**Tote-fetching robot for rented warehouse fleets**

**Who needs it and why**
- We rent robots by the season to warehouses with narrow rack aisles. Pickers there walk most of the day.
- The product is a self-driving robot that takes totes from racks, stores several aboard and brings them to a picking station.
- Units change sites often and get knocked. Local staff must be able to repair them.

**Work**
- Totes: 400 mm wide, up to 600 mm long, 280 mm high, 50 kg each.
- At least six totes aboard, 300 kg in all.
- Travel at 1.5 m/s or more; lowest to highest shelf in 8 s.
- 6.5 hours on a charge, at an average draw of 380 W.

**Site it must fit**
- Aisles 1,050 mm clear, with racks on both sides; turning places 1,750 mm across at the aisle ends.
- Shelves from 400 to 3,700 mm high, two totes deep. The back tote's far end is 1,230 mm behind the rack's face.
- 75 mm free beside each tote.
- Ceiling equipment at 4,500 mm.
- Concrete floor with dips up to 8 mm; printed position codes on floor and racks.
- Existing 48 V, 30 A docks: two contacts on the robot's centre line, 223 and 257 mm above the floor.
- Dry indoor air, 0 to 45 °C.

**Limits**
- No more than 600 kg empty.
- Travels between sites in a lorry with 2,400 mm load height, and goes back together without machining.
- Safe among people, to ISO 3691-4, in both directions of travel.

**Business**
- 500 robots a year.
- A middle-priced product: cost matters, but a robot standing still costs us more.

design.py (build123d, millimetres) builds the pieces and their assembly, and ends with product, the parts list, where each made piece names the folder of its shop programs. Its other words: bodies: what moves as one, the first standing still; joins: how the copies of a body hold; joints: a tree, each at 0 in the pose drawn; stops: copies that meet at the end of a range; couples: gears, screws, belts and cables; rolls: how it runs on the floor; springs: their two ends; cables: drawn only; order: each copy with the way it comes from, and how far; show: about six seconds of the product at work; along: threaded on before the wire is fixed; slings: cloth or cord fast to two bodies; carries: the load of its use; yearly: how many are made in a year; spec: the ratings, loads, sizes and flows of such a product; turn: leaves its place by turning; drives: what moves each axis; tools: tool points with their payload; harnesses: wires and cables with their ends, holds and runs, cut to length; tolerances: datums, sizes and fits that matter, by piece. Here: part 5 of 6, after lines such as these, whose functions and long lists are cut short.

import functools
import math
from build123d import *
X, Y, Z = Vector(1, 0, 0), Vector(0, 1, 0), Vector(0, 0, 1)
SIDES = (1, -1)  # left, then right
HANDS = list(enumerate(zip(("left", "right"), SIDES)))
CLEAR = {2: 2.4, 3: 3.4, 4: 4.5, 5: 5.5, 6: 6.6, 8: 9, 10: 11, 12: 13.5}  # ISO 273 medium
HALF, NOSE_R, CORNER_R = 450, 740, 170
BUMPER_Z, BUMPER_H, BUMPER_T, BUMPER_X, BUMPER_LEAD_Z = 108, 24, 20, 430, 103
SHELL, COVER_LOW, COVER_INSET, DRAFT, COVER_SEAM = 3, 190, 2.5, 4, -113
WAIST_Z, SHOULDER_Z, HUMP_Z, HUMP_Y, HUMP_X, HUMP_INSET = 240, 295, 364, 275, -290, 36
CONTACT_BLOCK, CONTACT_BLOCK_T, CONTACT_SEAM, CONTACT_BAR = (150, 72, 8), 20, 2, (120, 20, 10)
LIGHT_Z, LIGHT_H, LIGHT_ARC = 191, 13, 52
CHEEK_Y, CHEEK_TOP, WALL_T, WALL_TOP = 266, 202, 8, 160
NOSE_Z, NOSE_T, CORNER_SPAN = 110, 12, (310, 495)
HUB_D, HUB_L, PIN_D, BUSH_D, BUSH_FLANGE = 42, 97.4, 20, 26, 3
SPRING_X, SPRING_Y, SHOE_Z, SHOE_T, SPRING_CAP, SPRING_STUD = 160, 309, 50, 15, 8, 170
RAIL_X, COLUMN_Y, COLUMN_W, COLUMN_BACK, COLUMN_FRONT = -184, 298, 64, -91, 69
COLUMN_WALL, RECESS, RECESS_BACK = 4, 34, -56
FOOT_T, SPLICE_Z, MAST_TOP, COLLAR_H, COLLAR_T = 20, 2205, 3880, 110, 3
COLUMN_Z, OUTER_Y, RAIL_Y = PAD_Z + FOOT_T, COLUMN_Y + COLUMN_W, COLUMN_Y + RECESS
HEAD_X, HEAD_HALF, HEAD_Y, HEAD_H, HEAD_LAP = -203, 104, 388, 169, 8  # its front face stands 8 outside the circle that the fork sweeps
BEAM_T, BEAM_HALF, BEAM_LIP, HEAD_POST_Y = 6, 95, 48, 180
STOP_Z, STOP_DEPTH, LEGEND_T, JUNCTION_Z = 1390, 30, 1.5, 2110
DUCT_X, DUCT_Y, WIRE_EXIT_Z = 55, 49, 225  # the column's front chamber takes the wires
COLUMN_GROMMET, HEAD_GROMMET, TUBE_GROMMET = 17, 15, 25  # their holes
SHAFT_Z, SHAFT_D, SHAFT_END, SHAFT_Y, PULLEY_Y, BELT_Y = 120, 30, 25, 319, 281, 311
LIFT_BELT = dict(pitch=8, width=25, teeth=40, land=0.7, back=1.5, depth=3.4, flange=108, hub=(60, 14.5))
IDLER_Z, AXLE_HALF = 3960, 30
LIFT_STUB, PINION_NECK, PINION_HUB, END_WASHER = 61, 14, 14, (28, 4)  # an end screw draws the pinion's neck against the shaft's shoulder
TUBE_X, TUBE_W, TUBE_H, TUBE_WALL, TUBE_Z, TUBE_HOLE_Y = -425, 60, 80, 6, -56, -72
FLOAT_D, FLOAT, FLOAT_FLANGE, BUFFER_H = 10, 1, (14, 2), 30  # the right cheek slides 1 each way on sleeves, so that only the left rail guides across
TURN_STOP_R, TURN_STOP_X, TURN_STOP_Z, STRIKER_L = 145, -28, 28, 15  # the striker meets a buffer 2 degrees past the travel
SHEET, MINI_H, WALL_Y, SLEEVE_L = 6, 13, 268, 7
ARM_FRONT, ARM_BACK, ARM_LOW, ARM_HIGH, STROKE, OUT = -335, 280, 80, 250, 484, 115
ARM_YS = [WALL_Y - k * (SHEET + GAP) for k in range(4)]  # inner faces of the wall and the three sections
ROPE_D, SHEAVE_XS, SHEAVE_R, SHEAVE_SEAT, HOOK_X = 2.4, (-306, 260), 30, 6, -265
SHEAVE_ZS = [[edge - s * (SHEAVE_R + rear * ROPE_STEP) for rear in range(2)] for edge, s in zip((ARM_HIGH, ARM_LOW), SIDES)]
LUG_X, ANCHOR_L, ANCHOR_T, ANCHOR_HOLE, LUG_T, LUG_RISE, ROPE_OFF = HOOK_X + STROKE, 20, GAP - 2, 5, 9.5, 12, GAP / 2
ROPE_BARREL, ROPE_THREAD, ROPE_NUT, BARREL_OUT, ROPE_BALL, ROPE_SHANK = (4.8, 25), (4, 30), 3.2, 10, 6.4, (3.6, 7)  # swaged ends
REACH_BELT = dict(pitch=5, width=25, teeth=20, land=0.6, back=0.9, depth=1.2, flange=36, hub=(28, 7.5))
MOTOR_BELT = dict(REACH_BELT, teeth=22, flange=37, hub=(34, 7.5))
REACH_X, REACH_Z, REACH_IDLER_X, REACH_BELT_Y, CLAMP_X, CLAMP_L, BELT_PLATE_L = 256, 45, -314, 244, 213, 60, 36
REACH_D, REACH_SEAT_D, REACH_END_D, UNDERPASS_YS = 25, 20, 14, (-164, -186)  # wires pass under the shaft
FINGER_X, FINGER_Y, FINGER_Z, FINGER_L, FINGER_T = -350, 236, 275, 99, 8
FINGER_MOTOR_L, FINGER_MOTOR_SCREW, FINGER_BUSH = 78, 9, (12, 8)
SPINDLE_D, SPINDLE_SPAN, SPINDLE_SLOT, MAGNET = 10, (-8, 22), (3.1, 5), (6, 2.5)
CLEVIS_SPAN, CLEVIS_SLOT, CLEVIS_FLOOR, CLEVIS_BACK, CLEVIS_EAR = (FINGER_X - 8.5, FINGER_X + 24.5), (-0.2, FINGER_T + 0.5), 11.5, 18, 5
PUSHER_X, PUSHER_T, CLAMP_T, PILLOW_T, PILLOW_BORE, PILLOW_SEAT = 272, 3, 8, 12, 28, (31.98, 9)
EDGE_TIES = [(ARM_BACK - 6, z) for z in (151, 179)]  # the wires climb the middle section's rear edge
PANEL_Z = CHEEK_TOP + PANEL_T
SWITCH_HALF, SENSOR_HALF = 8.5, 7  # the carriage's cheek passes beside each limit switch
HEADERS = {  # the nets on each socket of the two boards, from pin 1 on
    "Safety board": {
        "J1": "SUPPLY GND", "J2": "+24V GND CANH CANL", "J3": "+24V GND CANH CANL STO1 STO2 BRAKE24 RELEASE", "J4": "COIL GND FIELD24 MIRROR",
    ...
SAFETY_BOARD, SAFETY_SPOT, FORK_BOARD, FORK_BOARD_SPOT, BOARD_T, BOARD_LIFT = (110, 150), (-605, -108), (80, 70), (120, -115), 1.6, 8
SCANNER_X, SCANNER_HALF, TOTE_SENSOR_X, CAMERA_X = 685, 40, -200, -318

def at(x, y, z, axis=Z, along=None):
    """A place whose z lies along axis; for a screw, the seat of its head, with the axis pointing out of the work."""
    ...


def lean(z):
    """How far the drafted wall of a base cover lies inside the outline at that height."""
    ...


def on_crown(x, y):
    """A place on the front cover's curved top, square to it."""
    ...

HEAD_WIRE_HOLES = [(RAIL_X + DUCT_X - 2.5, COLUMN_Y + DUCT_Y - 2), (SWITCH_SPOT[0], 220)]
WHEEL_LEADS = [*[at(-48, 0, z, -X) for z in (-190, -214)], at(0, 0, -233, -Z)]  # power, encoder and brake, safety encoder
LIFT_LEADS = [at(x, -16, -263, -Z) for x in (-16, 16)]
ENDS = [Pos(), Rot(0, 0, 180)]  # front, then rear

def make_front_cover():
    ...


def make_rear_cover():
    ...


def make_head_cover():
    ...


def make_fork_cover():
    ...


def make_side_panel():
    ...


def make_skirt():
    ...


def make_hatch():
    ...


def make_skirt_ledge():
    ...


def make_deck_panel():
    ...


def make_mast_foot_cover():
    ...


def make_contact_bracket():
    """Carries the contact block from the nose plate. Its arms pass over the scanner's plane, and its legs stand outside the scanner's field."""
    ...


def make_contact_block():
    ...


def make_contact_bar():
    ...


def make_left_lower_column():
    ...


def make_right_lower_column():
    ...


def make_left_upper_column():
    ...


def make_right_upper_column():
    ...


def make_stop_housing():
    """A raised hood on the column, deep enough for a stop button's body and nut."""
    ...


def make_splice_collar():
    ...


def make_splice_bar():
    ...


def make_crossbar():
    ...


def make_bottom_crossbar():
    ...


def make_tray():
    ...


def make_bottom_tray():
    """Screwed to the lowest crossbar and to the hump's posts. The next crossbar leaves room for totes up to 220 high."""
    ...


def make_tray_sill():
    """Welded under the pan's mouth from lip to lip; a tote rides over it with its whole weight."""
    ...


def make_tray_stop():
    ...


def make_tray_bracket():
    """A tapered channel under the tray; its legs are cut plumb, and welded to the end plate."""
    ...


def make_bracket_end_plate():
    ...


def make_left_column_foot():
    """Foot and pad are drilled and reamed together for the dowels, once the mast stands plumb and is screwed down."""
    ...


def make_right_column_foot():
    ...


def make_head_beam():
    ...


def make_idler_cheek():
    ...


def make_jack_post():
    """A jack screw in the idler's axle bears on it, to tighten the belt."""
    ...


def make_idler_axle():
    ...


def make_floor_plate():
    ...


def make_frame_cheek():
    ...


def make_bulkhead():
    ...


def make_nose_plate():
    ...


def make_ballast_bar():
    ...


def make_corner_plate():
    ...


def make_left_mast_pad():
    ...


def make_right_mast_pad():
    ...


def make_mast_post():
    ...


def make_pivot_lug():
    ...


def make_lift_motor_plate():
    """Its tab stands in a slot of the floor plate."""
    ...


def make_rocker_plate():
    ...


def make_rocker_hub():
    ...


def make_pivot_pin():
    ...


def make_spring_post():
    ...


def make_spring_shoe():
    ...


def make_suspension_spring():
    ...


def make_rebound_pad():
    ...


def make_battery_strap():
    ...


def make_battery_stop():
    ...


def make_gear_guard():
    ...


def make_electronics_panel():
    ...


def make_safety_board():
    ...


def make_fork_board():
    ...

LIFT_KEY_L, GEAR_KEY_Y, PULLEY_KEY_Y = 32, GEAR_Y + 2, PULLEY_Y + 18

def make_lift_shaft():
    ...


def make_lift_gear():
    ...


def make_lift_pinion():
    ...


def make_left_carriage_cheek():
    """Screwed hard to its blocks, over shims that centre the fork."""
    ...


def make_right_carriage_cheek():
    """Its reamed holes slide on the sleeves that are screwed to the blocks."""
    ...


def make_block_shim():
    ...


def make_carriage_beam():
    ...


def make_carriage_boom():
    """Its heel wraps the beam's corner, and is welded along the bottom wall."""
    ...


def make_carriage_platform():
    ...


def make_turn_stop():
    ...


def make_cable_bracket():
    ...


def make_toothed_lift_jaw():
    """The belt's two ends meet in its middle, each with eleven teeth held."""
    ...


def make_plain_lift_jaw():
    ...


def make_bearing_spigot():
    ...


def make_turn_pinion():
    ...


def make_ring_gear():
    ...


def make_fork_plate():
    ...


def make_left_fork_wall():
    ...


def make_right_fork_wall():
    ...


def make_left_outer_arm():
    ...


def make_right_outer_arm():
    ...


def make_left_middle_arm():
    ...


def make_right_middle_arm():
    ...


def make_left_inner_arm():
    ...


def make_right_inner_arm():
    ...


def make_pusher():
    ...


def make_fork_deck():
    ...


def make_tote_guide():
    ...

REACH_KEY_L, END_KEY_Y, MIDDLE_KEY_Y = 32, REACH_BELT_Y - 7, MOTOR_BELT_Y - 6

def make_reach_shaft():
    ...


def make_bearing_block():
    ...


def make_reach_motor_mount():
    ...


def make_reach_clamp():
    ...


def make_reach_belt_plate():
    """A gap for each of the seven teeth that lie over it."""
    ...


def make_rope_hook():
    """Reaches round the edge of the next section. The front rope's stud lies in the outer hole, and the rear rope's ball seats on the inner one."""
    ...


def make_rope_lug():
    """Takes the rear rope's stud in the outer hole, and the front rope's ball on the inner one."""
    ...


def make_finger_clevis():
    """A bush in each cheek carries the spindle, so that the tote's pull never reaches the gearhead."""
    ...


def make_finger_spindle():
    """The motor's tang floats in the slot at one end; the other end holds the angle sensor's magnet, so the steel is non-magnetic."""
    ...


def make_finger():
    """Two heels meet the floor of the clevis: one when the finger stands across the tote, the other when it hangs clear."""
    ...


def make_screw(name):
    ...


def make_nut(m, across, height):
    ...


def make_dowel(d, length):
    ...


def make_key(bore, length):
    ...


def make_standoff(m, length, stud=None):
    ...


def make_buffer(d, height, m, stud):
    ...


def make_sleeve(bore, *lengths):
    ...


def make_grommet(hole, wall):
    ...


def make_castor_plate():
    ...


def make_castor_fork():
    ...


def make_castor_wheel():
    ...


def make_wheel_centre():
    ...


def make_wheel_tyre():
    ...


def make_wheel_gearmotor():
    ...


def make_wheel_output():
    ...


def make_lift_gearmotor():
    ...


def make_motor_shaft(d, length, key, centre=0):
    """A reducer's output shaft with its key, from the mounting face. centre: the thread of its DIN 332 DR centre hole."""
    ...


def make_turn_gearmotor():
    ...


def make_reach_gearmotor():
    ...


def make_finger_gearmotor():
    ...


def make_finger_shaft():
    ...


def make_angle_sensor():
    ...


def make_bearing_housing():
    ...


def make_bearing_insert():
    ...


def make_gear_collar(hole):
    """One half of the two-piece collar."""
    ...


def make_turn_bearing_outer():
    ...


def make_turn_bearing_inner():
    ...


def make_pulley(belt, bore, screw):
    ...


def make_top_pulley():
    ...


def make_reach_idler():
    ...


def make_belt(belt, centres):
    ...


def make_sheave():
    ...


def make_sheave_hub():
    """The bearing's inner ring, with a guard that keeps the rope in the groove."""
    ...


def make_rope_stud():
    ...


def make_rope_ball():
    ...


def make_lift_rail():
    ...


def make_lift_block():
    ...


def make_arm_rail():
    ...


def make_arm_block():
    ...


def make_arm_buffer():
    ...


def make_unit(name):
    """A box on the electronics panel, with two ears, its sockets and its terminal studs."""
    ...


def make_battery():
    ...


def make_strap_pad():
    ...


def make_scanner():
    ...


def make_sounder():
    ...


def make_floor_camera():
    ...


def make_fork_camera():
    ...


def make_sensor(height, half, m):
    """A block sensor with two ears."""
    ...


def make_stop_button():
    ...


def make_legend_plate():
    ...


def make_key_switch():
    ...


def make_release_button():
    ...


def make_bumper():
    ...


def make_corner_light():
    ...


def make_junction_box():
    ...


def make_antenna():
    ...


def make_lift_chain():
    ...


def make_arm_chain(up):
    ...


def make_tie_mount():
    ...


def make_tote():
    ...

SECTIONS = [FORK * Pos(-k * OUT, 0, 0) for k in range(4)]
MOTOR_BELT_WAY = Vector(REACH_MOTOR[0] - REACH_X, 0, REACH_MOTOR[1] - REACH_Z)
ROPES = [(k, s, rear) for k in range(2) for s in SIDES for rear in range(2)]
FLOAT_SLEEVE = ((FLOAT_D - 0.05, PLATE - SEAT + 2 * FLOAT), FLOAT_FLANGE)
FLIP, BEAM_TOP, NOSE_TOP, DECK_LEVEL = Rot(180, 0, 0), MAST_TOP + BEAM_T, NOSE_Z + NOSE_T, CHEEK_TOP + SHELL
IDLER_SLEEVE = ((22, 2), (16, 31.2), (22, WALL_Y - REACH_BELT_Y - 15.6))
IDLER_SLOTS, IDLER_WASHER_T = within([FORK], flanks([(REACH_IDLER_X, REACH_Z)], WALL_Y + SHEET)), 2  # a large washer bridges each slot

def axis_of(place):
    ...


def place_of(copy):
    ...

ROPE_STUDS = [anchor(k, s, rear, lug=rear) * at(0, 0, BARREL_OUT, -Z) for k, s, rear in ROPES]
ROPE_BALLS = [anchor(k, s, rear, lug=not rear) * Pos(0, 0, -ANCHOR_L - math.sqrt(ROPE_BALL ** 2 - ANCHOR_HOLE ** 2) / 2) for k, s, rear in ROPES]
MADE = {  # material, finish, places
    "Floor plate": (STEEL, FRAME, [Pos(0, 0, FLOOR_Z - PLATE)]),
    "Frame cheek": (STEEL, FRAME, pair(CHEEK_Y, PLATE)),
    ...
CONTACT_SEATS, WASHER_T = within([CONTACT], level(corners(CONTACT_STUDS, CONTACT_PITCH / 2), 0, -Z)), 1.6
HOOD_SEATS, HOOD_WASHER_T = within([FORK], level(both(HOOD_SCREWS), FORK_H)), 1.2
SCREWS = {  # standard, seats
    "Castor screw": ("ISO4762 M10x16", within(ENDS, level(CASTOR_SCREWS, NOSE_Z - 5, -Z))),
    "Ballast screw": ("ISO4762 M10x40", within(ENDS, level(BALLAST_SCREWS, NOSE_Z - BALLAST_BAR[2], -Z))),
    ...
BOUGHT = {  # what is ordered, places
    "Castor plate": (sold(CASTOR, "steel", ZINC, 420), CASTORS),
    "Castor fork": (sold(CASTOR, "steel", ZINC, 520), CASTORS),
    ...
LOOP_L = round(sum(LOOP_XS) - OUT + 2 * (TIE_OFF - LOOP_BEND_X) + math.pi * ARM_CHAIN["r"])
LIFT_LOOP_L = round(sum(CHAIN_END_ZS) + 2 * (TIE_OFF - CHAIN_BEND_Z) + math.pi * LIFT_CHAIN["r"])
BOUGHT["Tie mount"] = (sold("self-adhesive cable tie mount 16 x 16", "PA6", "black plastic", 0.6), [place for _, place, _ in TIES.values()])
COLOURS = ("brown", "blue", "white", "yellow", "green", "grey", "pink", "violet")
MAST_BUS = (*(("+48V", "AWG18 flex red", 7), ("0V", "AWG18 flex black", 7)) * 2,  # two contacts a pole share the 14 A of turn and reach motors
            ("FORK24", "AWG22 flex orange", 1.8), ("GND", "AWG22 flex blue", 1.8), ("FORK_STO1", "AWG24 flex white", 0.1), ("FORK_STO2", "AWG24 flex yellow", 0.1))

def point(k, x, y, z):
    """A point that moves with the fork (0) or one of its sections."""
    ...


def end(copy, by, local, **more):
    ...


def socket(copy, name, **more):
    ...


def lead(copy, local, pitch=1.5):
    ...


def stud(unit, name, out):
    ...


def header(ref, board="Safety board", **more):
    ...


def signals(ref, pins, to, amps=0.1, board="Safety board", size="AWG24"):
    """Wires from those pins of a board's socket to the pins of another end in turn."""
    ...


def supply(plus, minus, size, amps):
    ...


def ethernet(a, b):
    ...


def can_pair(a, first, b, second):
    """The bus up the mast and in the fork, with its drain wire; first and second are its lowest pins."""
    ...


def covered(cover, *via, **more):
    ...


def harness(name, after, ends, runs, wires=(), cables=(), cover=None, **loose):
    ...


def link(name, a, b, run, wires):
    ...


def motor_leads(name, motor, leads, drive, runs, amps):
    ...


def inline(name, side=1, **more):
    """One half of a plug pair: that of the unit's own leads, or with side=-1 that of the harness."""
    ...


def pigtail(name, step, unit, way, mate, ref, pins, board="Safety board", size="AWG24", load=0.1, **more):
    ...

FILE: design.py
def speed_lead(k, hand, way):
    """From a wheel's safety encoder to the safety controller."""
    name = f"{hand.capitalize()} speed"
    cores = [[f"{name} {net}", str(n + 1), str(n + 1), COLOURS[n], 0.1] for n, net in enumerate(("5 V", "0 V", "sin+", "sin-", "cos+", "cos-"))]
    return harness(name, "Panel screw-1", {"a": lead(f"Wheel gearmotor-{k + 1}", WHEEL_LEADS[2]), "b": socket("Safety controller-1", hand, keyed="marked sleeve")},
                   [["a", *way, "b"]], cables=[{"kind": "6x0.14 screened twisted pair cable", "d": 5, "from": "a", "to": "b", "cores": cores}])


DRIVE_BUS = [[net, f"a.{k + 1}", f"b.{k + 1}", f"AWG22 {COLOURS[k]}", amps]
             for k, (net, amps) in enumerate(zip(HEADERS["Safety board"]["J3"].split(), (1.1, 2, 0.1, 0.1, 0.1, 0.1, 1.5, 1)))]
SCANNER_LEADS, BUMPER_LEAD, SENSOR_LEAD = [at(-SCANNER_HALF, s * 8, 14, -X) for s in SIDES], at(NOSE_R + 0.6, 0, BUMPER_LEAD_Z - BUMPER_Z, -X), at(0, SENSOR_HALF, 20, Y)
LIGHT_LEAD, STOP_LEAD, SWITCH_LEAD = at(CORNER_R - lean(LIGHT_Z + 7), 0, 7, -X), at(0, 0, -STOP_DEPTH, -Z), at(0, SWITCH_HALF, 20, Y)
THREADED, FORK_CLOSED, FINGER_WIRE = {"fitted_in_place": True}, "Thread-locked pusher screw-1", "AWG26 PTFE flex"
PAIR_UP, SLIM_UP = 4.5, 3.2
PAIRS = {  # plug pairs at covers, switches and mast: kind, carrier, place
    **{f"Light {k + 1}": ("JST SM 2", "Front cover-1", on_crown(560, s * 365) * at(0, 0, -SHELL - SLIM_UP, X * s)) for k, s in enumerate(SIDES)},
    **{f"Light {k + 3}": ("JST SM 2", "Rear cover-1", at(-560, -s * 365, SHOULDER_Z - SHELL - SLIM_UP, Y * -s)) for k, s in enumerate(SIDES)},
    **{f"Mast stop {k + 1}": ("Micro-Fit 2x2", f"{hand} column foot-1", at(-268, SIDES[k] * 399, COLUMN_Z + PAIR_UP, X)) for k, hand in enumerate(("Left", "Right"))},
    **{f"Bumper {k + 1}": ("JST SM 2", f"Nose plate-{k + 1}", turn * at(NOSE_R - 45, 0, NOSE_Z - SLIM_UP, X)) for k, turn in enumerate(ENDS)},
    "Front stop": ("Micro-Fit 2x2", "Front cover-1", on_crown(520, 345) * at(0, 0, -SHELL - PAIR_UP, X)),
    "Lower limit": ("JST SM 3", "Frame cheek-2", at(-225, -CHEEK_Y - 2, CHEEK_TOP + SLIM_UP, X)),
    "Top limit": ("JST SM 3", "Head beam-1", at(-129, 190, BEAM_TOP + SLIM_UP, -Y)),
    "Charging": ("XT90", "Electronics panel-1", at(-625, 176, PANEL_Z + 5, -X)),
    **{f"{hand} finger {unit}": (kind, f"{hand} inner arm-1", SECTIONS[3] * at(x, s * (ARM_YS[3] + SHEET + SLIM_UP + 0.1), z, -X, Z))
       for hand, s in zip(("Left", "Right"), SIDES) for unit, kind, x, z in (("motor", "JST SM 2", -185, FINGER_Z), ("sensor", "JST SM 3", -235, 292))},
    "Left arm": ("JST SM 5", "Pusher-1", SECTIONS[3] * at(PUSHER_X + PUSHER_T + SLIM_UP + 0.1, 0, 238, Y, Z)),
    "Rear cover": ("Micro-Fit 2x7", "Rear cover-1", at(-630, -150, HUMP_Z - SHELL - PAIR_UP, Y))}

HARNESSES = [
    harness("Battery leads", "Panel screw-1",
            {"power": socket("Battery-1", "power", keyed="grey housing", amps=120), "charge": socket("Battery-1", "charge", keyed="red housing"), "fuse": stud("Main fuse", "in", X),
             "minus": stud("Distributor", "minus", X), "contacts": inline("Charging", -1, mates="Charging.plug")},
            [["power", 155, [30, 215, 176], "b1"], ["charge", 205, [32, 185, 172], "b1"], ["b1", 150, [-105, 244, 201], "b2", 122, "b3", 120, "b4", 83, "b5"], ["b3", 93, "fuse"],
             ["b5", 79, "minus"], ["b5", 130, "contacts"]],
            [["BAT+", "power.1", "fuse.1", "16 mm2 silicone red", 77], ["0V", "power.2", "minus.1", "16 mm2 silicone black", 77],
             ["CHARGE+", "charge.1", "contacts.1", "6 mm2 silicone red", 30], ["CHARGE-", "charge.2", "contacts.2", "6 mm2 silicone black", 30]]),
    harness("Charging", "Contact screw-1",
            {"plug": inline("Charging", mates="Battery leads.contacts", after="Panel screw-1"),
             **{name: end(f"Contact screw-{k}", "ring M6", at(0, 0, 0, X, Z)) for k, name in ((3, "lower"), (4, "upper"))}},
            [["plug", 240, [-682, 150, 222], [-678, 80, 226], [-690, 20, 223], "lower"], ["plug", 245, [-685, 150, 232], [-678, 80, 252], [-690, 20, 257], "upper"]],
            [["CHARGE+", "plug.1", "upper.1", "6 mm2 silicone red", 30], ["CHARGE-", "plug.2", "lower.1", "6 mm2 silicone black", 30]]),
    link("Fuse link", stud("Main fuse", "out", -X), stud("Contactor", "in", X), ["a", 54, "b"], [["FUSED48", "a.1", "b.1", "16 mm2 silicone red", 74]]),
    link("Contactor link", stud("Contactor", "out", -X), stud("Distributor", "plus", Y), ["a", 100, [-565, 210, 255], "b"], [["+48V", "a.1", "b.1", "16 mm2 silicone red", 74]]),
    harness("Converter feed", "Safety board screw-1",
            {"tap": stud("Main fuse", "tap", -Y), "return": stud("Distributor", "return", -X), "in": socket("Converter-1", "in", keyed="coding pin")},
            [["tap", 290, [-440, 175, 250], [-590, 160, 280], "in"], ["return", 85, [-612, 124, 272], "in"]],
            [["STANDBY48", "tap.1", "in.1", "1.5 mm2 red", 3.5], ["0V", "return.1", "in.2", "1.5 mm2 black", 3.5]]),
    link("Board supply", socket("Converter-1", "out", keyed="coding pin"), header("J1"), ["a", 125, [-637, -2, 275], "b"], supply("SUPPLY", "GND", "AWG18", 5.6)),
    link("Left drive supply", socket("Distributor-1", "left"), socket("Servo drive-1", "supply"), ["a", 130, [-510, 106, 292], "b"], supply("+48V", "0V", "2.5 mm2 silicone", 18)),
    link("Right drive supply", socket("Distributor-1", "right"), socket("Servo drive-2", "supply"), ["a", 260, [-495, -10, 302], "b"], supply("+48V", "0V", "2.5 mm2 silicone", 18)),
    link("Lift drive supply", socket("Distributor-1", "lift"), socket("Servo drive-3", "supply"), ["a", 335, [-505, -85, 300], "b"], supply("+48V", "0V", "2.5 mm2 silicone", 24)),
    link("Resistor leads", lead("Braking resistor-1", at(45, 0, 20), 4), socket("Servo drive-3", "resistor"), ["a", 70, [-525, -233, 246], "b"],
         supply("BRAKE+", "BRAKE-", "1 mm2 silicone", 6)),
    link("Contactor coil", header("J4", keyed="red housing"), socket("Contactor-1", "coil"), covered("sleeve", "a", 310, [-594, 0, 250], [-594, 100, 262], [-525, 165, 262], "b"),
         [[net, f"a.{k + 1}", f"b.{k + 1}", f"AWG22 {COLOURS[k]}", 0.2] for k, net in enumerate(HEADERS["Safety board"]["J4"].split())]),
    link("Computer supply", header("J2"), socket("Computer-1", "supply"), covered("twisted", "a", 175, [-495, -55, 282], "b"), DRIVE_BUS[:4]),
    link("Drive bus 1", header("J3"), socket("Servo drive-2", "in", keyed="either bus socket serves"), covered("twisted", "a", 195, [-475, -135, 275], "b"), DRIVE_BUS),
    link("Drive bus 2", socket("Servo drive-2", "out", keyed="either bus socket serves"), socket("Servo drive-1", "in", keyed="either bus socket serves"),
         covered("twisted", "a", 270, [-400, 0, 280], "b"), DRIVE_BUS),
    link("Drive bus 3", socket("Servo drive-1", "out", keyed="either bus socket serves"), socket("Servo drive-3", "in", keyed="either bus socket serves"),
         covered("twisted", "a", 380, [-368, 0, 280], [-368, -140, 280], "b"), DRIVE_BUS[:-1]),  # the release button never reaches the lift's brake
    motor_leads("Left wheel", "Wheel gearmotor-1", WHEEL_LEADS, "Servo drive-1",
                [["power", 220, [-118, 145, 160], "l1"], ["signal", 210, [-118, 124, 160], "l1"], ["l1", 76, "l2", 85, "motor"], ["l2", 90, "encoder"]], 18),
    motor_leads("Right wheel", "Wheel gearmotor-2", WHEEL_LEADS, "Servo drive-2",
                [["power", 220, [-118, -145, 160], "r1"], ["signal", 210, [-118, -124, 160], "r1"], ["r1", 79, "r2", 85, "motor"], ["r2", 90, "encoder"]], 18),
    motor_leads("Lift", "Lift gearmotor-1", LIFT_LEADS, "Servo drive-3",
                [["power", 210, [-292, -150, 142], [-272, -182, 185], "motor"], ["signal", 265, [-258, -165, 142], [-245, -210, 190], "encoder"]], 24),
    speed_lead(0, "left", [265, [-40, 72, 105], [-100, 75, 150], [-122, 79, 205]]),
    speed_lead(1, "right", [345, [-45, -70, 100], [-100, -15, 100], [-112, 35, 150], [-122, 39, 205]]),
    harness("Floor camera", "Panel screw-1", {"a": socket("Floor camera-1", "data"), "b": socket("Computer-1", "camera", keyed="marked sleeve")},
            [["a", 180, [-130, 2, 170], "c1", 125, "b"]], cables=[ethernet("a", "b")]),
    harness("Front", "Panel screw-1",
            {"J6": header("J6"), "J10": header("J10"), "J11": header("J11"), "controller": socket("Safety controller-1", "io"),
             "port": socket("Computer-1", "front", keyed="marked sleeve"), "battery": socket("Battery-1", "bus"),
             "data": lead("Scanner-1", SCANNER_LEADS[0]), "scanner": lead("Scanner-1", SCANNER_LEADS[1]), "bumper": inline("Bumper 1", -1, after="@skirt 1"),
             "stop": inline("Front stop", -1), "left": inline("Light 1", -1), "right": inline("Light 2", -1)},
            [["J6", 90, [-535, -60, 245], "f1"], ["J10", 110, [-548, -42, 245], "f1"], ["J11", 185, [-585, -82, 275], [-535, -62, 255], "f1"],
             ["port", 70, "f3"], ["f3", 100, [-215, -35, 236], "controller"], ["f4", 290, [-100, -52, 200], [0, -68, 168], "battery"],
             ["f1", 170, "f2", 80, "f3", 67, "f4", 365, [-90, -80, 200], [-30, -190, 186], "f5", 150, "f6", 145, "f7", 165, [430, -240, 158], "n1"],
             ["n1", 175, [535, -190, 132], "n2", 182, "n6", 182, "n3"],
             ["n1", 200, [540, -280, 175], "right"], ["n2", 176, [585, 4, 140], "data"], ["n2", 156, [585, -24, 134], "scanner"],
             ["n2", 195, [548, -15, 126], [565, 0, 102], "n4", 45, "bumper"], ["n3", 170, "stop"], ["n3", 190, [540, 305, 175], "left"]],
            [*signals("J6", (1, 2, 3, 4), "stop"), *signals("J6", (5, 6), "left"), *signals("J6", (7, 8), "right"), *signals("J6", (9, 10, 11, 12, 15, 16, 17, 18), "scanner", 0.2),
             *signals("J6", (13, 14), "bumper"), *signals("J10", (1, 2, 3, 4), "battery"), *signals("J11", range(1, 25), "controller", 0.2)], [ethernet("data", "port")], "braid"),
    harness("Rear scanner data", "Panel screw-1", {"a": socket("Computer-1", "rear"), "b": lead("Scanner-2", SCANNER_LEADS[0])}, [["a", 170, [-582, -14, 185], "b"]],
            cables=[ethernet("a", "b")]),
    harness("Rear nose", "Panel screw-1", {"J8": header("J8"), "scanner": lead("Scanner-2", SCANNER_LEADS[1]), "bumper": inline("Bumper 2", -1, after="@skirt 2"),
                                           "sounder": lead("Sounder-1", at(-21, 0, 12, -X))},
            [["J8", 85, [-610, -24, 240], "fork", 85, "scanner"], ["fork", 175, [-570, 6, 125], [-580, 2, 98], "n5", 45, "bumper"], ["fork", 215, [-585, 20, 150], [-548, 60, 140], [-555, 105, 135], "sounder"]],
            [*signals("J8", (1, 2, 3, 4, 9, 10, 11, 12), "scanner", 0.2), *signals("J8", (5, 6), "bumper"), *signals("J8", (7, 8), "sounder")], fork={"at": [-602, -6, 190], "along": [0, 0, -1]}),
    harness("Rear cover tail", "Panel screw-1", {"J7": header("J7"), "cover": inline("Rear cover", -1)}, [["J7", 330, [-622, -165, 262], [-640, -110, 295], [-645, -170, 322], [-628, -205, 340], "cover"]],
            signals("J7", range(1, 15), "cover"), cover="braid"),
    harness("Rear cover", "Corner light-4",
            {"J7": inline("Rear cover", mates="Rear cover tail.cover", **THREADED), "stop": lead("Stop button-2", STOP_LEAD), "key": lead("Key switch-1", at(0, 0, -40, -Z)),
             "right": inline("Light 3", -1), "left": inline("Light 4", -1), "release": lead("Brake release button-1", at(0, 0, -22, -Z))},
            [["J7", 75, "h2", 160, [-600, -20, 352], "h5", 245, [-555, -225, 300], [-555, -258, 276], "h4"], ["h4", 110, [-535, -350, 250], "stop"],
             ["h4", 175, [-530, -345, 245], [-470, -368, 230], "key"], ["h4", 50, "right"], ["h2", 185, [-650, -45, 335], [-675, -80, 270], "release"],
             ["h2", 165, "h1", 270, [-605, 225, 300], [-562, 258, 278], "h3", 50, "left"]],
            [*signals("J7", (1, 2, 3, 4), "stop"), *signals("J7", (5, 6), "right"), *signals("J7", (7, 8), "left"), *signals("J7", (9, 10, 11, 12), "key"),
             *signals("J7", (13, 14), "release", 1)], cover="braid"),
    *[pigtail(f"Light {k}", f"Corner light-{k}", lead(f"Corner light-{k}", LIGHT_LEAD, 2.5), [length], mate, ref, pins, **THREADED)
      for k, length, mate, ref, pins in ((1, 65, "Front.left", "J6", (5, 6)), (2, 65, "Front.right", "J6", (7, 8)),
                                         (3, 125, "Rear cover.right", "J7", (5, 6)), (4, 125, "Rear cover.left", "J7", (7, 8)))],
    *[pigtail(f"Bumper {k}", f"Bumper-{k}", lead(f"Bumper-{k}", BUMPER_LEAD), [34], mate, ref, pins, after=f"@skirt {k}")
      for k, mate, ref, pins in ((1, "Front.bumper", "J6", (13, 14)), (2, "Rear nose.bumper", "J8", (5, 6)))],
    pigtail("Front stop", "Panel nut-1", lead("Stop button-1", STOP_LEAD), [110], "Front.stop", "J6", (1, 2, 3, 4)),
    pigtail("Lower limit", "Panel screw-1", lead("Limit switch-1", SWITCH_LEAD), [105], "Right mast.limit", "J5", (12, 13, 14)),
    pigtail("Top limit", "Head screw-1", lead("Limit switch-2", SWITCH_LEAD), [190, [*HEAD_WIRE_HOLES[1], MAST_TOP], [-153, 190, MAST_TOP + 24], [-148, 142, MAST_TOP + 14]],
            "Left mast.limit", "J9", (5, 6, 7)),
    *[pigtail(f"Mast stop {k}", "Head screw-1", lead(f"Stop button-{k + 2}", STOP_LEAD),
              [1290, [RAIL_X, s * 352, STOP_Z - 8], [RAIL_X, s * 352, STOP_Z - 60], [RAIL_X, s * 352, 250], [RAIL_X, s * 360, 226], [-188, s * 398, 222]], mate, ref, pins)
      for k, s, mate, ref, pins in ((1, 1, "Left mast.stop", "J9", (1, 2, 3, 4)), (2, -1, "Right mast.stop", "J5", (8, 9, 10, 11)))],
    harness("Left mast", "Head screw-1",
            {"J9": header("J9", **THREADED), "port": socket("Computer-1", "antenna"), "stop": inline("Mast stop 1", -1),
             "limit": inline("Top limit", -1), "antenna": lead("Antenna-1", at(0, 25, 6, Y))},
            [["J9", 95, [-662, -108, 245], "m1", 214, "m2", 210, [-645, 235, 210], "m3", 135, "m4", 245, [-335, 285, 218], [-292, 352, 226], "m5"],
             ["port", 300, [-515, 80, 215], [-500, 170, 232], [-467, 205, 222], [-465, 250, 214], "m4"],
             ["m4", 220, [-355, 335, 218], "stop"],
             ["m5", 3912, [-147, 371, 229], [-130, 360, 226], *[[RAIL_X + DUCT_X, COLUMN_Y + DUCT_Y, z] for z in range(250, MAST_TOP, 350)],
              [*HEAD_WIRE_HOLES[0], MAST_TOP + 15], [-121, 312, MAST_TOP + 38], "m6"],
             ["m6", 53, "limit"], ["m6", 200, [-140, 205, MAST_TOP + 30], [-172, 140, MAST_TOP + 28], "antenna"]],
            [*signals("J9", (1, 2, 3, 4), "stop"), *signals("J9", (5, 6, 7), "limit")], [{"kind": "low-loss coax LMR-195", "d": 5, "from": "antenna", "to": "port", "amps": 0.1}], "braid"),
    harness("Right mast", "Head screw-1",
            {"J5": header("J5", **THREADED), "feed": socket("Distributor-1", "mast"), "stop": inline("Mast stop 2", -1),
             "limit": inline("Lower limit", -1), "junction": lead("Junction box-1", at(24, 0, 0, -X, Z), 2)},
            [["feed", 270, [-532, 5, 272], [-520, -70, 264], "s1"],
             ["J5", 125, [-535, -156, 262], "s1", 110, [-494, -250, 215], "s2", 71, "s3", 195, [-325, -292, 220], [-292, -352, 226], "s4"],
             ["s3", 146, [-310, -262, 212], "limit"],
             ["s3", 195, [-342, -335, 218], "stop"],
             ["s4", 2054, [-147, -372, 229], [-130, -360, 226], [-129, -346, 250], [-131, -347, JUNCTION_Z - 25], "junction"]],
            [*[[net, f"feed.{k}" if k < 5 else f"J5.{k - 4}", f"junction.{k}", *more] for k, (net, *more) in enumerate(MAST_BUS, 1)],
             *signals("J5", (8, 9, 10, 11), "stop"), *signals("J5", (12, 13, 14), "limit")], [can_pair("J5", 5, "junction", 9)], "braid"),
    harness("Lift loop", "Head screw-1", {"a": socket("Junction box-1", "loop"), "b": socket("Turn gearmotor-1", "supply", keyed="either socket serves", **THREADED)},
            [["a", 65, "k1"], covered("sleeve", "k1", LIFT_LOOP_L, "k2", chain=True),
             covered("sleeve", "k2", 175, [-37, -343, 1995], "k3", 440, [-66, -332, 1868], [-75, -290, 1844], [-80, -120, 1840], [-45, -72, 1840], [15, -72, 1830], "b")],
            [[net, f"a.{k}", f"b.{k}", *more] for k, (net, *more) in enumerate(MAST_BUS, 1)], [can_pair("a", 9, "b", 9)]),
    harness("Fork bus", "Reach drive screw-1",
            {"a": socket("Turn gearmotor-1", "out", after="Inner ring screw-1", keyed="either socket serves"), "motor": socket("Reach gearmotor-1", "supply"),
             "J1": header("J1", "Fork board", out=[0, 1, 0])},
            [covered("sleeve", "a", 135, "t1", 305, point(0, -30, 35, -78), point(0, 0, 0, -45), point(0, 0, 0, 15), point(0, 30, -8, 42), "t2"),
             ["t2", 165, point(0, 160, -35, 36), "t3", 90, "t4", 86, point(0, REACH_X, UNDERPASS_YS[0], 24), "t5", 82, "motor"], ["t2", 82, "J1"]],
            [*[[net, f"a.{k}", f"J1.{k - 4}" if k in (5, 6) else f"motor.{k}", *more] for k, (net, *more) in enumerate(MAST_BUS, 1)],
             *[[net, f"J1.{k + 1}", f"motor.{k}", size, 0.4] for k, (net, size, _) in enumerate(MAST_BUS, 1) if k in (5, 6)]], [can_pair("a", 9, "J1", 3), can_pair("J1", 8, "motor", 9)]),
    harness("Fork sensors", "Reach drive screw-1",
            {"J2": header("J2", "Fork board"), "J3": header("J3", "Fork board"), "camera": lead("Fork camera-1", at(15, -30, 12, X)), "sensor": lead("Tote sensor-1", SENSOR_LEAD)},
            [["camera", 60, "e1", 130, "e2", 130, "e3", 67, "e4", 70, point(0, 72, -109, 54), "J2"], ["sensor", 100, "e2"], ["e4", 70, point(0, 72, -126, 54), "J3"]],
            [*signals("J2", (1, 2, 3, 4, 5), "camera", 0.3, "Fork board"), *signals("J3", (1, 2, 3), "sensor", 0.1, "Fork board")]),
    # Each finger's motor and sensor has a plug pair on its inner arm, and the left arm has one on the pusher; all lie in the open when the arms are out.
    *[pigtail(f"{hand} finger {unit}", f"Clevis screw-{2 * k + 1}", lead(f"{piece}-{k + 1}", place, pitch), way, f"{trunk}.{unit}", "J4", pins, "Fork board", "AWG26", load)
      for k, (hand, s, trunk, motor, angle) in enumerate((("Left", 1, "Left arm", (3, 4), 8), ("Right", -1, "Fingers", (1, 2), 7)))
      for unit, piece, place, pitch, way, pins, load in (
          ("motor", "Finger gearmotor", at(0, 0, -FINGER_MOTOR_L, -Z), 1.5, [58], motor, 0.3),
          ("sensor", "Angle sensor", at(0, -7.5 * s, 4.5, Y * -s), 1.2, [85, point(3, CLEVIS_SPAN[0] + 2, s * 236, 295), point(3, -330, s * 235, 295), f"i{9 - k}", 55], (5, 6, angle), 0.02))],
    harness("Left arm", "Clevis screw-1", {"pusher": inline("Left arm", mates="Fingers.left", after=FORK_CLOSED), **{unit: inline(f"Left finger {unit}", -1) for unit in ("motor", "sensor")}},
            [["pusher", 145, "p2", 158, point(3, 287, 208, 258), point(3, 274, 228, 278), "i4", 166, "i7", 166, "i5", 70, "motor"], ["i5", 120, "sensor"]],
            [[net, f"pusher.{k + 1}", to, f"{FINGER_WIRE} {COLOURS[k]}", amps] for k, (net, to, amps) in enumerate(
                (("MOT_L1", "motor.1", 0.3), ("MOT_L2", "motor.2", 0.3), ("GND", "sensor.1", 0.02), ("+3V3", "sensor.2", 0.02), ("ANGLE_L", "sensor.3", 0.02)))], cover="braid"),
    harness("Fingers", "@right arm",
            {"J4": header("J4", "Fork board", **THREADED), "left": inline("Left arm", -1, after=FORK_CLOSED), **{unit: inline(f"Right finger {unit}", -1) for unit in ("motor", "sensor")}},
            [["J4", 115, point(0, 160, -145, 55), point(0, 185, -184, 38), "g1", 72, point(0, REACH_X, UNDERPASS_YS[1], 24), "g2", 215, point(0, 318, -212, 62), point(0, 300, -256, 125),
              "in0", 130.1, "in3", 125.1, "from0"],
             *[covered("braid", f"from{k}", LOOP_L, f"to{k}", chain=True) for k in range(3)],
             ["to0", 112, point(1, 243, -262, 112), point(1, 254, -254, 127), point(1, 242, -246, 142), "in1", 100.1, "in5", 100.1, "from1"],
             ["to1", 100, point(2, 270, -245, 112), point(2, 285, -240, 130), "edge0", 28.2, "edge1", 54, point(2, 279, -229, 196), "in2", 120.1, "in4", 125.1, "from2"],
             ["to2", 60, "i1", 105, point(3, 236, -228, 289), "i2", 141, "i6", 141, "i3", 70, "motor"], ["i3", 120, "sensor"],
             ["i1", 135, point(3, 272, -227, 288), point(3, 286, -211, 270), "p1", 145, "left"]],
            [[*wire[:4], 0.3 if wire[0].startswith("MOT") else 0.02] for to, pins in (("motor", (1, 2)), ("sensor", (5, 6, 7)), ("left", (3, 4, 5, 6, 8)))
             for wire in signals("J4", pins, to, board="Fork board", size=FINGER_WIRE)], cover="braid",
            **{f"edge{k}": {"tie": "Right middle arm-1", "after": "Right middle arm-1", "at": point(2, ARM_BACK + 2.5, -ARM_YS[2] - SHEET / 2, z), "along": [0, 0, 1]}
               for k, (_, z) in enumerate(EDGE_TIES)})]


PLACES = {name: entry[-1] for table in (MADE, BOUGHT, SCREWS) for name, entry in table.items()}


def placed(name, piece):
    return [place * piece for place in PLACES[name]]


def screws(name):
    return placed(name, make_screw(SCREWS[name][0]))


if __name__ == "__main__":
    assembly = Compound(children=[
        *placed("Floor plate", make_floor_plate()),  # Floor plate
        *placed("Frame cheek", make_frame_cheek()),  # Frame cheek
        *placed("Bulkhead", make_bulkhead()),  # Bulkhead
        *placed("Nose plate", make_nose_plate()),  # Nose plate
        *placed("Corner plate", make_corner_plate()),  # Corner plate
        *placed("Left mast pad", make_left_mast_pad()),  # Left mast pad
        *placed("Right mast pad", make_right_mast_pad()),  # Right mast pad
        *placed("Mast post", make_mast_post()),  # Mast post
        *placed("Pivot lug", make_pivot_lug()),  # Pivot lug
        *placed("Lift motor plate", make_lift_motor_plate()),  # Lift motor plate
        *placed("Rocker plate", make_rocker_plate()),  # Rocker plate
        *placed("Rocker hub", make_rocker_hub()),  # Rocker hub
        *placed("Spring shoe", make_spring_shoe()),  # Spring shoe
        *placed("Pivot pin", make_pivot_pin()),  # Pivot pin
        *placed("Spring post", make_spring_post()),  # Spring post
        *placed("Suspension spring", make_suspension_spring()),  # Suspension spring
        *placed("Rebound pad", make_rebound_pad()),  # Rebound pad
        *placed("Battery strap", make_battery_strap()),  # Battery strap
        *placed("Battery stop", make_battery_stop()),  # Battery stop
        *placed("Gear guard", make_gear_guard()),  # Gear guard
        *placed("Ballast bar", make_ballast_bar()),  # Ballast bar
        *placed("Electronics panel", make_electronics_panel()),  # Electronics panel
        *placed("Safety board", make_safety_board()),  # Safety board
        *placed("Lift shaft", make_lift_shaft()),  # Lift shaft
        *placed("Lift gear", make_lift_gear()),  # Lift gear
        *placed("Lift pinion", make_lift_pinion()),  # Lift pinion
        *placed("Front cover", make_front_cover()),  # Front cover
        *placed("Rear cover", make_rear_cover()),  # Rear cover
        *placed("Side panel", make_side_panel()),  # Side panel
        *placed("Skirt", make_skirt()),  # Skirt
        *placed("Skirt ledge", make_skirt_ledge()),  # Skirt ledge
        *placed("Hatch", make_hatch()),  # Hatch
        *placed("Deck panel", make_deck_panel()),  # Deck panel
        *placed("Mast foot cover", make_mast_foot_cover()),  # Mast foot cover
        *placed("Contact bracket", make_contact_bracket()),  # Contact bracket
        *placed("Contact block", make_contact_block()),  # Contact block
        *placed("Contact bar", make_contact_bar()),  # Contact bar
        *placed("Left column foot", make_left_column_foot()),  # Left column foot
        *placed("Right column foot", make_right_column_foot()),  # Right column foot
        *placed("Left lower column", make_left_lower_column()),  # Left lower column
        *placed("Right lower column", make_right_lower_column()),  # Right lower column
        *placed("Left upper column", make_left_upper_column()),  # Left upper column
        *placed("Right upper column", make_right_upper_column()),  # Right upper column
        *placed("Splice bar", make_splice_bar()),  # Splice bar
        *placed("Splice collar", make_splice_collar()),  # Splice collar
        *placed("Stop housing", make_stop_housing()),  # Stop housing
        *placed("Bottom crossbar", make_bottom_crossbar()),  # Bottom crossbar
        *placed("Crossbar", make_crossbar()),  # Crossbar
        *placed("Head beam", make_head_beam()),  # Head beam
        *placed("Idler cheek", make_idler_cheek()),  # Idler cheek
        *placed("Jack post", make_jack_post()),  # Jack post
        *placed("Idler axle", make_idler_axle()),  # Idler axle
        *placed("Head cover", make_head_cover()),  # Head cover
        *placed("Bottom tray", make_bottom_tray()),  # Bottom tray
        *placed("Tray", make_tray()),  # Tray
        *placed("Tray bracket", make_tray_bracket()),  # Tray bracket
        *placed("Bracket end plate", make_bracket_end_plate()),  # Bracket end plate
        *placed("Tray sill", make_tray_sill()),  # Tray sill
        *placed("Tray stop", make_tray_stop()),  # Tray stop
        *placed("Left carriage cheek", make_left_carriage_cheek()),  # Left carriage cheek
        *placed("Right carriage cheek", make_right_carriage_cheek()),  # Right carriage cheek
        *placed("Block shim", make_block_shim()),  # Block shim
        *placed("Carriage beam", make_carriage_beam()),  # Carriage beam
        *placed("Carriage boom", make_carriage_boom()),  # Carriage boom
        *placed("Carriage platform", make_carriage_platform()),  # Carriage platform
        *placed("Turn stop", make_turn_stop()),  # Turn stop
        *placed("Cable bracket", make_cable_bracket()),  # Cable bracket
        *placed("Toothed lift jaw", make_toothed_lift_jaw()),  # Toothed lift jaw
        *placed("Plain lift jaw", make_plain_lift_jaw()),  # Plain lift jaw
        *placed("Bearing spigot", make_bearing_spigot()),  # Bearing spigot
        *placed("Turn pinion", make_turn_pinion()),  # Turn pinion
        *placed("Ring gear", make_ring_gear()),  # Ring gear
        *placed("Fork plate", make_fork_plate()),  # Fork plate
        *placed("Left fork wall", make_left_fork_wall()),  # Left fork wall
        *placed("Right fork wall", make_right_fork_wall()),  # Right fork wall
        *placed("Fork deck", make_fork_deck()),  # Fork deck
        *placed("Tote guide", make_tote_guide()),  # Tote guide
        *placed("Fork cover", make_fork_cover()),  # Fork cover
        *placed("Fork board", make_fork_board()),  # Fork board
        *placed("Reach shaft", make_reach_shaft()),  # Reach shaft
        *placed("Bearing block", make_bearing_block()),  # Bearing block
        *placed("Reach motor mount", make_reach_motor_mount()),  # Reach motor mount
        *placed("Left outer arm", make_left_outer_arm()),  # Left outer arm
        *placed("Right outer arm", make_right_outer_arm()),  # Right outer arm
        *placed("Left middle arm", make_left_middle_arm()),  # Left middle arm
        *placed("Right middle arm", make_right_middle_arm()),  # Right middle arm
        *placed("Left inner arm", make_left_inner_arm()),  # Left inner arm
        *placed("Right inner arm", make_right_inner_arm()),  # Right inner arm
        *placed("Pusher", make_pusher()),  # Pusher
        *placed("Reach clamp", make_reach_clamp()),  # Reach clamp
        *placed("Reach belt plate", make_reach_belt_plate()),  # Reach belt plate

        *placed("Rope hook", make_rope_hook()),  # Rope hook
        *placed("Rope lug", make_rope_lug()),  # Rope lug
        *placed("Finger clevis", make_finger_clevis()),  # Finger clevis
        *placed("Finger spindle", make_finger_spindle()),  # Finger spindle
        *placed("Finger", make_finger()),  # Finger
        *placed("Castor plate", make_castor_plate()),  # Castor plate
        *placed("Castor fork", make_castor_fork()),  # Castor fork
        *placed("Castor wheel", make_castor_wheel()),  # Castor wheel
        *placed("Rocker bush", make_sleeve(PIN_D + 0.02, (32, BUSH_FLANGE), (BUSH_D + 0.03, 22))),  # Rocker bush
        *placed("Wheel gearmotor", make_wheel_gearmotor()),  # Wheel gearmotor
        *placed("Wheel output flange", make_wheel_output()),  # Wheel output flange
        *placed("Wheel centre", make_wheel_centre()),  # Wheel centre
        *placed("Tyre", make_wheel_tyre()),  # Tyre
        *placed("Wheel dowel", make_dowel(6, 16)),  # Wheel dowel
        *placed("Spring stud", make_dowel(10, SPRING_STUD)),  # Spring stud
        *placed("Spring nut", make_nut(10, 16, 8.4)),  # Spring nut
        *placed("Lift gearmotor", make_lift_gearmotor()),  # Lift gearmotor
        *placed("Lift motor shaft", make_motor_shaft(20, LIFT_STUB, 36, centre=6)),  # Lift motor shaft
        *placed("Pinion end washer", make_sleeve(CLEAR[6], END_WASHER)),  # Pinion end washer
        *placed("Bearing unit housing", make_bearing_housing()),  # Bearing unit housing
        *placed("Bearing unit inner ring", make_bearing_insert()),  # Bearing unit inner ring
        *placed("Bearing dowel", make_dowel(5, 20)),  # Bearing dowel
        *placed("Gear collar", make_gear_collar(6)),  # Gear collar
        *placed("Gear collar cap", make_gear_collar(CLEAR[6])),  # Gear collar cap
        *placed("Gear spacer", make_sleeve(30.2, (38, 10.5))),  # Gear spacer
        *placed("Lift key", make_key(SHAFT_D, LIFT_KEY_L)),  # Lift key
        *placed("Lift pulley", make_pulley(LIFT_BELT, SHAFT_END, 6)),  # Lift pulley
        *placed("Top pulley", make_top_pulley()),  # Top pulley
        *placed("Top bearing outer ring", make_sleeve(27.1, (42, 12))),  # Top bearing outer ring
        *placed("Top bearing inner ring", make_sleeve(20, (27, 12))),  # Top bearing inner ring
        *placed("Lift belt", make_belt(LIFT_BELT, IDLER_Z - SHAFT_Z)),  # Lift belt
        *placed("Lift rail", make_lift_rail()),  # Lift rail
        *placed("Lift block", make_lift_block()),  # Lift block
        *placed("Float sleeve", make_sleeve(CLEAR[6], *FLOAT_SLEEVE)),  # Float sleeve
        *placed("Buffer", make_buffer(20, BUFFER_H, 6, 6)),  # Buffer
        *placed("Axle nut", make_nut(12, 18, 10.8)),  # Axle nut
        *placed("Foot dowel", make_dowel(10, 28)),  # Foot dowel
        *placed("Nose post", make_standoff(6, CHEEK_TOP - NOSE_TOP)),  # Nose post
        *placed("Hump post", make_standoff(6, HUMP_Z - SHELL - PANEL_Z)),  # Hump post
        *placed("Waist post", make_standoff(6, WAIST_Z - SHELL - COLUMN_Z)),  # Waist post
        *placed("Head post", make_standoff(6, HEAD_H - SHELL - BEAM_T, BEAM_T)),  # Head post
        *placed("Safety board standoff", make_standoff(3, BOARD_LIFT)),  # Safety board standoff
        *placed("Fork board standoff", make_standoff(3, BOARD_LIFT)),  # Fork board standoff
        *placed("Battery", make_battery()),  # Battery
        *placed("Strap pad", make_strap_pad()),  # Strap pad
        *placed("Servo drive", make_unit("Servo drive")),  # Servo drive
        *placed("Computer", make_unit("Computer")),  # Computer
        *placed("Contactor", make_unit("Contactor")),  # Contactor
        *placed("Main fuse", make_unit("Main fuse")),  # Main fuse
        *placed("Distributor", make_unit("Distributor")),  # Distributor
        *placed("Converter", make_unit("Converter")),  # Converter
        *placed("Braking resistor", make_unit("Braking resistor")),  # Braking resistor
        *placed("Safety controller", make_unit("Safety controller")),  # Safety controller
        *placed("Scanner", make_scanner()),  # Scanner
        *placed("Floor camera", make_floor_camera()),  # Floor camera
        *placed("Limit switch", make_sensor(50, SWITCH_HALF, 4)),  # Limit switch
        *placed("Stop button", make_stop_button()),  # Stop button
        *placed("Stop legend plate", make_legend_plate()),  # Stop legend plate
        *placed("Key switch", make_key_switch()),  # Key switch
        *placed("Key legend plate", make_legend_plate()),  # Key legend plate
        *placed("Brake release button", make_release_button()),  # Brake release button
        *placed("Sounder", make_sounder()),  # Sounder
        *placed("Panel nut", make_nut(22, 27, 6)),  # Panel nut
        *placed("Bumper", make_bumper()),  # Bumper
        *placed("Corner light", make_corner_light()),  # Corner light
        *placed("Column grommet", make_grommet(COLUMN_GROMMET, COLUMN_WALL)),  # Column grommet
        *placed("Head grommet", make_grommet(HEAD_GROMMET, BEAM_T)),  # Head grommet
        *placed("Carriage grommet", make_grommet(TUBE_GROMMET, TUBE_WALL)),  # Carriage grommet
        *placed("Junction box", make_junction_box()),  # Junction box
        *placed("Lift energy chain", make_lift_chain()),  # Lift energy chain
        *placed("Outer energy chain", make_arm_chain(1)),  # Outer energy chain
        *placed("Inner energy chain", make_arm_chain(-1)),  # Inner energy chain
        *placed("Arm chain nut", make_nut(3, 5.5, 2.4)),  # Arm chain nut
        *placed("Cover washer", make_sleeve(6.4, (18, WASHER_T))),  # Cover washer
        *placed("Fork cover washer", make_sleeve(5.3, (15, HOOD_WASHER_T))),  # Fork cover washer
        *placed("Contact spacer", make_sleeve(6.4, (10, CONTACT_BLOCK_T))),  # Contact spacer
        *placed("Antenna", make_antenna()),  # Antenna
        *placed("Turn gearmotor", make_turn_gearmotor()),  # Turn gearmotor
        *placed("Turn motor shaft", make_motor_shaft(14, 54, 34)),  # Turn motor shaft
        *placed("Turn bearing inner ring", make_turn_bearing_inner()),  # Turn bearing inner ring
        *placed("Turn bearing outer ring", make_turn_bearing_outer()),  # Turn bearing outer ring
        *placed("Fork dowel", make_dowel(10, 28)),  # Fork dowel
        *placed("Turn buffer", make_buffer(20, 15, 6, 10)),  # Turn buffer
        *placed("Striker", make_sleeve(10.5, (16, STRIKER_L))),  # Striker
        *placed("Reach gearmotor", make_reach_gearmotor()),  # Reach gearmotor
        *placed("Reach motor shaft", make_motor_shaft(14, 48, 34)),  # Reach motor shaft
        *placed("Reach bearing outer ring", make_sleeve(20.5, (32, 9))),  # Reach bearing outer ring
        *placed("Reach bearing inner ring", make_sleeve(15, (20.4, 9))),  # Reach bearing inner ring
        *placed("Reach key", make_key(REACH_END_D, REACH_KEY_L)),  # Reach key
        *placed("Shaft pulley key", make_key(REACH_SEAT_D, REACH_KEY_L)),  # Shaft pulley key
        *placed("Reach pulley", make_pulley(REACH_BELT, REACH_END_D, 4)),  # Reach pulley
        *placed("Shaft pulley", make_pulley(MOTOR_BELT, REACH_SEAT_D, 4)),  # Shaft pulley
        *placed("Motor pulley", make_pulley(MOTOR_BELT, 14, 4)),  # Motor pulley
        *placed("Reach idler", make_reach_idler()),  # Reach idler
        *placed("Reach idler sleeve", make_sleeve(8.1, *IDLER_SLEEVE)),  # Reach idler sleeve
        *placed("Idler washer", make_sleeve(8.4, (24, IDLER_WASHER_T))),  # Idler washer
        *placed("Idler nut", make_nut(8, 13, 6.8)),  # Idler nut
        *placed("Reach belt", make_belt(REACH_BELT, REACH_X - REACH_IDLER_X)),  # Reach belt
        *placed("Motor belt", make_belt(MOTOR_BELT, MOTOR_BELT_WAY.length)),  # Motor belt
        *placed("Arm rail", make_arm_rail()),  # Arm rail
        *placed("Arm block", make_arm_block()),  # Arm block
        *placed("Arm buffer", make_arm_buffer()),  # Arm buffer
        *placed("Sheave", make_sheave()),  # Sheave
        *placed("Sheave hub", make_sheave_hub()),  # Sheave hub
        *placed("Rope stud", make_rope_stud()),  # Rope stud
        *placed("Rope nut", make_nut(4, 7, ROPE_NUT)),  # Rope nut
        *placed("Rope ball", make_rope_ball()),  # Rope ball
        *placed("Finger gearmotor", make_finger_gearmotor()),  # Finger gearmotor
        *placed("Finger motor shaft", make_finger_shaft()),  # Finger motor shaft
        *placed("Finger bush", make_sleeve(SPINDLE_D + 0.02, (FINGER_BUSH[0] + 0.03, FINGER_BUSH[1]))),  # Finger bush
        *placed("Finger pin", make_dowel(3.04, 20)),  # Finger pin
        *placed("Sensor magnet", make_dowel(*MAGNET)),  # Sensor magnet
        *placed("Angle sensor", make_angle_sensor()),  # Angle sensor
        *placed("Fork camera", make_fork_camera()),  # Fork camera
        *placed("Tote sensor", make_sensor(30, SENSOR_HALF, 3)),  # Tote sensor
        *placed("Tote", make_tote()),  # Tote
        *placed("Tie mount", make_tie_mount()),  # Tie mount
        *screws("Castor screw"),  # Castor screw
        *screws("Ballast screw"),  # Ballast screw
        *screws("Pivot set screw"),  # Pivot set screw
        *screws("Wheel reducer screw"),  # Wheel reducer screw
        *screws("Wheel screw"),  # Wheel screw
        *screws("Lift motor screw"),  # Lift motor screw
        *screws("Bearing unit screw"),  # Bearing unit screw
        *screws("Bearing set screw"),  # Bearing set screw
        *screws("Gear collar screw"),  # Gear collar screw
        *screws("Lift set screw"),  # Lift set screw
        *screws("Lift pinion set screw"),  # Lift pinion set screw
        *screws("Pinion end screw"),  # Pinion end screw
        *screws("Guard screw"),  # Guard screw
        *screws("Floor camera screw"),  # Floor camera screw
        *screws("Strap screw"),  # Strap screw
        *screws("Scanner screw"),  # Scanner screw
        *screws("Panel screw"),  # Panel screw
        *screws("Unit screw"),  # Unit screw
        *screws("Safety board screw"),  # Safety board screw
        *screws("Deck screw"),  # Deck screw
        *screws("Cover screw"),  # Cover screw
        *screws("Skirt screw"),  # Skirt screw
        *screws("Hatch screw"),  # Hatch screw
        *screws("Contact bracket screw"),  # Contact bracket screw
        *screws("Contact block screw"),  # Contact block screw
        *screws("Contact screw"),  # Contact screw
        *screws("Foot screw"),  # Foot screw
        *screws("Column screw"),  # Column screw
        *screws("Splice screw"),  # Splice screw
        *screws("Collar screw"),  # Collar screw
        *screws("Stop housing screw"),  # Stop housing screw
        *screws("Rail screw"),  # Rail screw
        *screws("Crossbar screw"),  # Crossbar screw
        *screws("Head screw"),  # Head screw
        *screws("Jack screw"),  # Jack screw
        *screws("Limit switch screw"),  # Limit switch screw
        *screws("Junction screw"),  # Junction screw
        *screws("Lift chain screw"),  # Lift chain screw
        *screws("Arm chain screw"),  # Arm chain screw
        *screws("Tray screw"),  # Tray screw
        *screws("Bottom tray screw"),  # Bottom tray screw
        *screws("Tray stop screw"),  # Tray stop screw
        *screws("Lift block screw"),  # Lift block screw
        *screws("Float sleeve screw"),  # Float sleeve screw
        *screws("Jaw screw"),  # Jaw screw
        *screws("Jaw clamp screw"),  # Jaw clamp screw
        *screws("Turn motor screw"),  # Turn motor screw
        *screws("Turn pinion set screw"),  # Turn pinion set screw
        *screws("Inner ring screw"),  # Inner ring screw
        *screws("Outer ring screw"),  # Outer ring screw
        *screws("Fork plate screw"),  # Fork plate screw
        *screws("Striker screw"),  # Striker screw
        *screws("Wall screw"),  # Wall screw
        *screws("Fork cover screw"),  # Fork cover screw
        *screws("Thread-locked deck screw"),  # Thread-locked deck screw
        *screws("Fork camera screw"),  # Fork camera screw
        *screws("Sensor screw"),  # Sensor screw
        *screws("Fork board screw"),  # Fork board screw
        *screws("Reach drive screw"),  # Reach drive screw
        *screws("Reach motor screw"),  # Reach motor screw
        *screws("Reach set screw"),  # Reach set screw
        *screws("Idler screw"),  # Idler screw
        *screws("Arm block screw"),  # Arm block screw
        *screws("Arm rail screw"),  # Arm rail screw
        *screws("Arm buffer screw"),  # Arm buffer screw
        *screws("Sheave screw"),  # Sheave screw
        *screws("Clamp screw"),  # Clamp screw
        *screws("Belt plate screw"),  # Belt plate screw
        *screws("Hook screw"),  # Hook screw
        *screws("Lug screw"),  # Lug screw
        *screws("Thread-locked pusher screw"),  # Thread-locked pusher screw
        *screws("Clevis screw"),  # Clevis screw
        *screws("Finger motor screw"),  # Finger motor screw
        *screws("Angle sensor screw"),  # Angle sensor screw
    ])


# ---------------------------------------------------------------- Bodies, joints and the order of assembly

def every(*names):
    return [f"{name}-{k + 1}" for name in names for k in range(len(PLACES[name]))]


def share(k, count, *names):
    """The k-th of so many equal shares of each piece's copies."""
    return [copy for name in names for size in [len(PLACES[name]) // count] for copy in every(name)[k * size:(k + 1) * size]]


def put(copies, way=None, travel=300):
    return {"put": [copies] if isinstance(copies, str) else copies, **({"from": list(way), "travel": travel} if way else {})}


def led(copies, *moves):
    """A step whose way has corners, from the place outward."""
    return {**put(copies), "path": [list(move) for move in moves]}


def fit(copies, sense=1, travel=30):
    """Steps that bring copies in along their own axes."""
    ways = {}
    for copy in copies:
        name = copy.rpartition("-")[0]
        length = int(SCREWS[name][0].rpartition("x")[2]) + 8 if name in SCREWS else travel
        ways.setdefault((*(round(v, 5) + 0 for v in axis_of(place_of(copy)) * sense), length), []).append(copy)
    return [put(group, way[:3], way[3]) for way, group in ways.items()]


def group(name, *lines):
    return {"group": name, "steps": list(lines)}


def hinge(name, on, place, **more):
    return {"name": name, "type": "hinge", "on": on, "moves": name, "at": list(place.position), "axis": [abs(v) for v in axis_of(place)], **more}


def rope(k, s, rear):
    """From the hook on one plate, round a sheave on the next, to the lug on the third. The front rope extends, the rear one retracts."""
    # 7 x 19 rope that breaks at 4.1 kN, with a ball swaged on one end and a stud on the other; it is threaded stud first through the ball's hole.
    # The nuts at the lug are set to a gauge before the plates are stacked; those at the hook lie in the open, and tighten both ropes of the pair.
    number, up, way, y = ROPES.index((k, s, rear)), SIDES[k], SIDES[not rear], s * (ARM_YS[k + 1] - ROPE_OFF)
    x, z, (hook, lug) = SHEAVE_XS[rear], SHEAVE_ZS[k][rear], (ROPE_STUDS[number], ROPE_BALLS[number] * Pos(0, 0, ROPE_SHANK[1]))[::-way]
    wrap = [(k + 1, SECTIONS[k + 1] * Pos(u, y, z + rise * SHEAVE_R), along) for u, rise, along in ((x, up, X * way), (x + way * SHEAVE_R, 0, Z * -up), (x, -up, X * -way))]
    return {"d": ROPE_D, "finish": "stainless steel",
            "through": [[ARM_BODIES[i], list(place.position), list(along)] for i, place, along in [(k, hook, X * way), *wrap, (k + 2, lug, X * -way)]]}


def rope_ends(n, lug):
    """The ball, the stud and its two nuts in the n-th hook or lug."""
    return [f"Rope ball-{2 * n + 2 - lug}", *share(2 * n + lug, 8, "Rope stud", "Rope nut")]


ARM_BODIES = ["fork", "outer arms", "middle arms", "inner arms"]
REACH_JOINTS = ["reach", "middle reach", "inner reach"]
RAIL_SET = ("Arm rail", "Arm rail screw", "Arm buffer", "Arm buffer screw")
BODIES = {
    "base": [],
    **{f"{hand} rocker": share(k, 2, "Rocker plate", "Rocker hub", "Spring shoe", "Rocker bush", "Wheel gearmotor", "Wheel reducer screw") for k, (hand, _) in HANDS},
    **{f"{hand} wheel": share(k, 2, "Wheel output flange", "Wheel centre", "Tyre", "Wheel dowel", "Wheel screw") for k, (hand, _) in HANDS},
    **{f"castor swivel {k}": [f"Castor fork-{k}"] for k in range(1, 5)},
    **{f"castor wheel {k}": [f"Castor wheel-{k}"] for k in range(1, 9)},
    "lift pinion": every("Lift motor shaft", "Lift pinion", "Lift pinion set screw", "Pinion end washer", "Pinion end screw"),
    "lift shaft": every("Lift shaft", "Lift gear", "Gear collar", "Gear collar cap", "Gear collar screw", "Gear spacer", "Lift key", "Lift pulley", "Lift set screw",
                        "Bearing unit inner ring", "Bearing set screw"),
    **{f"{hand} top pulley": share(k, 2, "Top pulley", "Top bearing outer ring") for k, (hand, _) in HANDS},
    "carriage": every("Left carriage cheek", "Right carriage cheek", "Carriage beam", "Carriage boom", "Carriage platform", "Cable bracket",
                      "Toothed lift jaw", "Plain lift jaw", "Jaw screw", "Jaw clamp screw", "Block shim", "Lift block", "Float sleeve", "Float sleeve screw",
                      "Lift block screw", "Bearing spigot", "Turn bearing inner ring", "Inner ring screw", "Turn gearmotor", "Turn motor screw", "Turn stop", "Turn buffer")
    + every("Carriage grommet") + share(1, 2, "Lift chain screw"),
    "turn pinion": every("Turn motor shaft", "Turn pinion", "Turn pinion set screw"),
    "fork": every("Turn bearing outer ring", "Ring gear", "Outer ring screw", "Fork dowel", "Fork plate", "Fork plate screw", "Striker", "Striker screw", "Left fork wall",
                  "Right fork wall", "Wall screw", "Fork deck", "Tote guide", "Thread-locked deck screw", "Fork cover", "Fork cover washer", "Fork cover screw", "Fork board",
                  "Fork board standoff", "Fork board screw", "Fork camera", "Fork camera screw", "Tote sensor", "Sensor screw", "Bearing block", "Reach bearing outer ring",
                  "Reach motor mount", "Reach drive screw", "Reach gearmotor", "Reach motor screw", "Reach idler sleeve", "Idler screw", "Idler washer", "Idler nut", "Reach belt", "Motor belt")
    + share(0, 3, "Arm block", "Arm block screw") + share(0, 2, "Rope hook", "Hook screw"),
    "reach motor": every("Reach motor shaft", "Motor pulley") + ["Reach set screw-4"],
    "reach shaft": every("Reach shaft", "Reach pulley", "Shaft pulley", "Reach key", "Shaft pulley key", "Reach bearing inner ring") + every("Reach set screw")[:3],
    **{f"{hand} reach idler": share(k, 2, "Reach idler") for k, (hand, _) in HANDS},
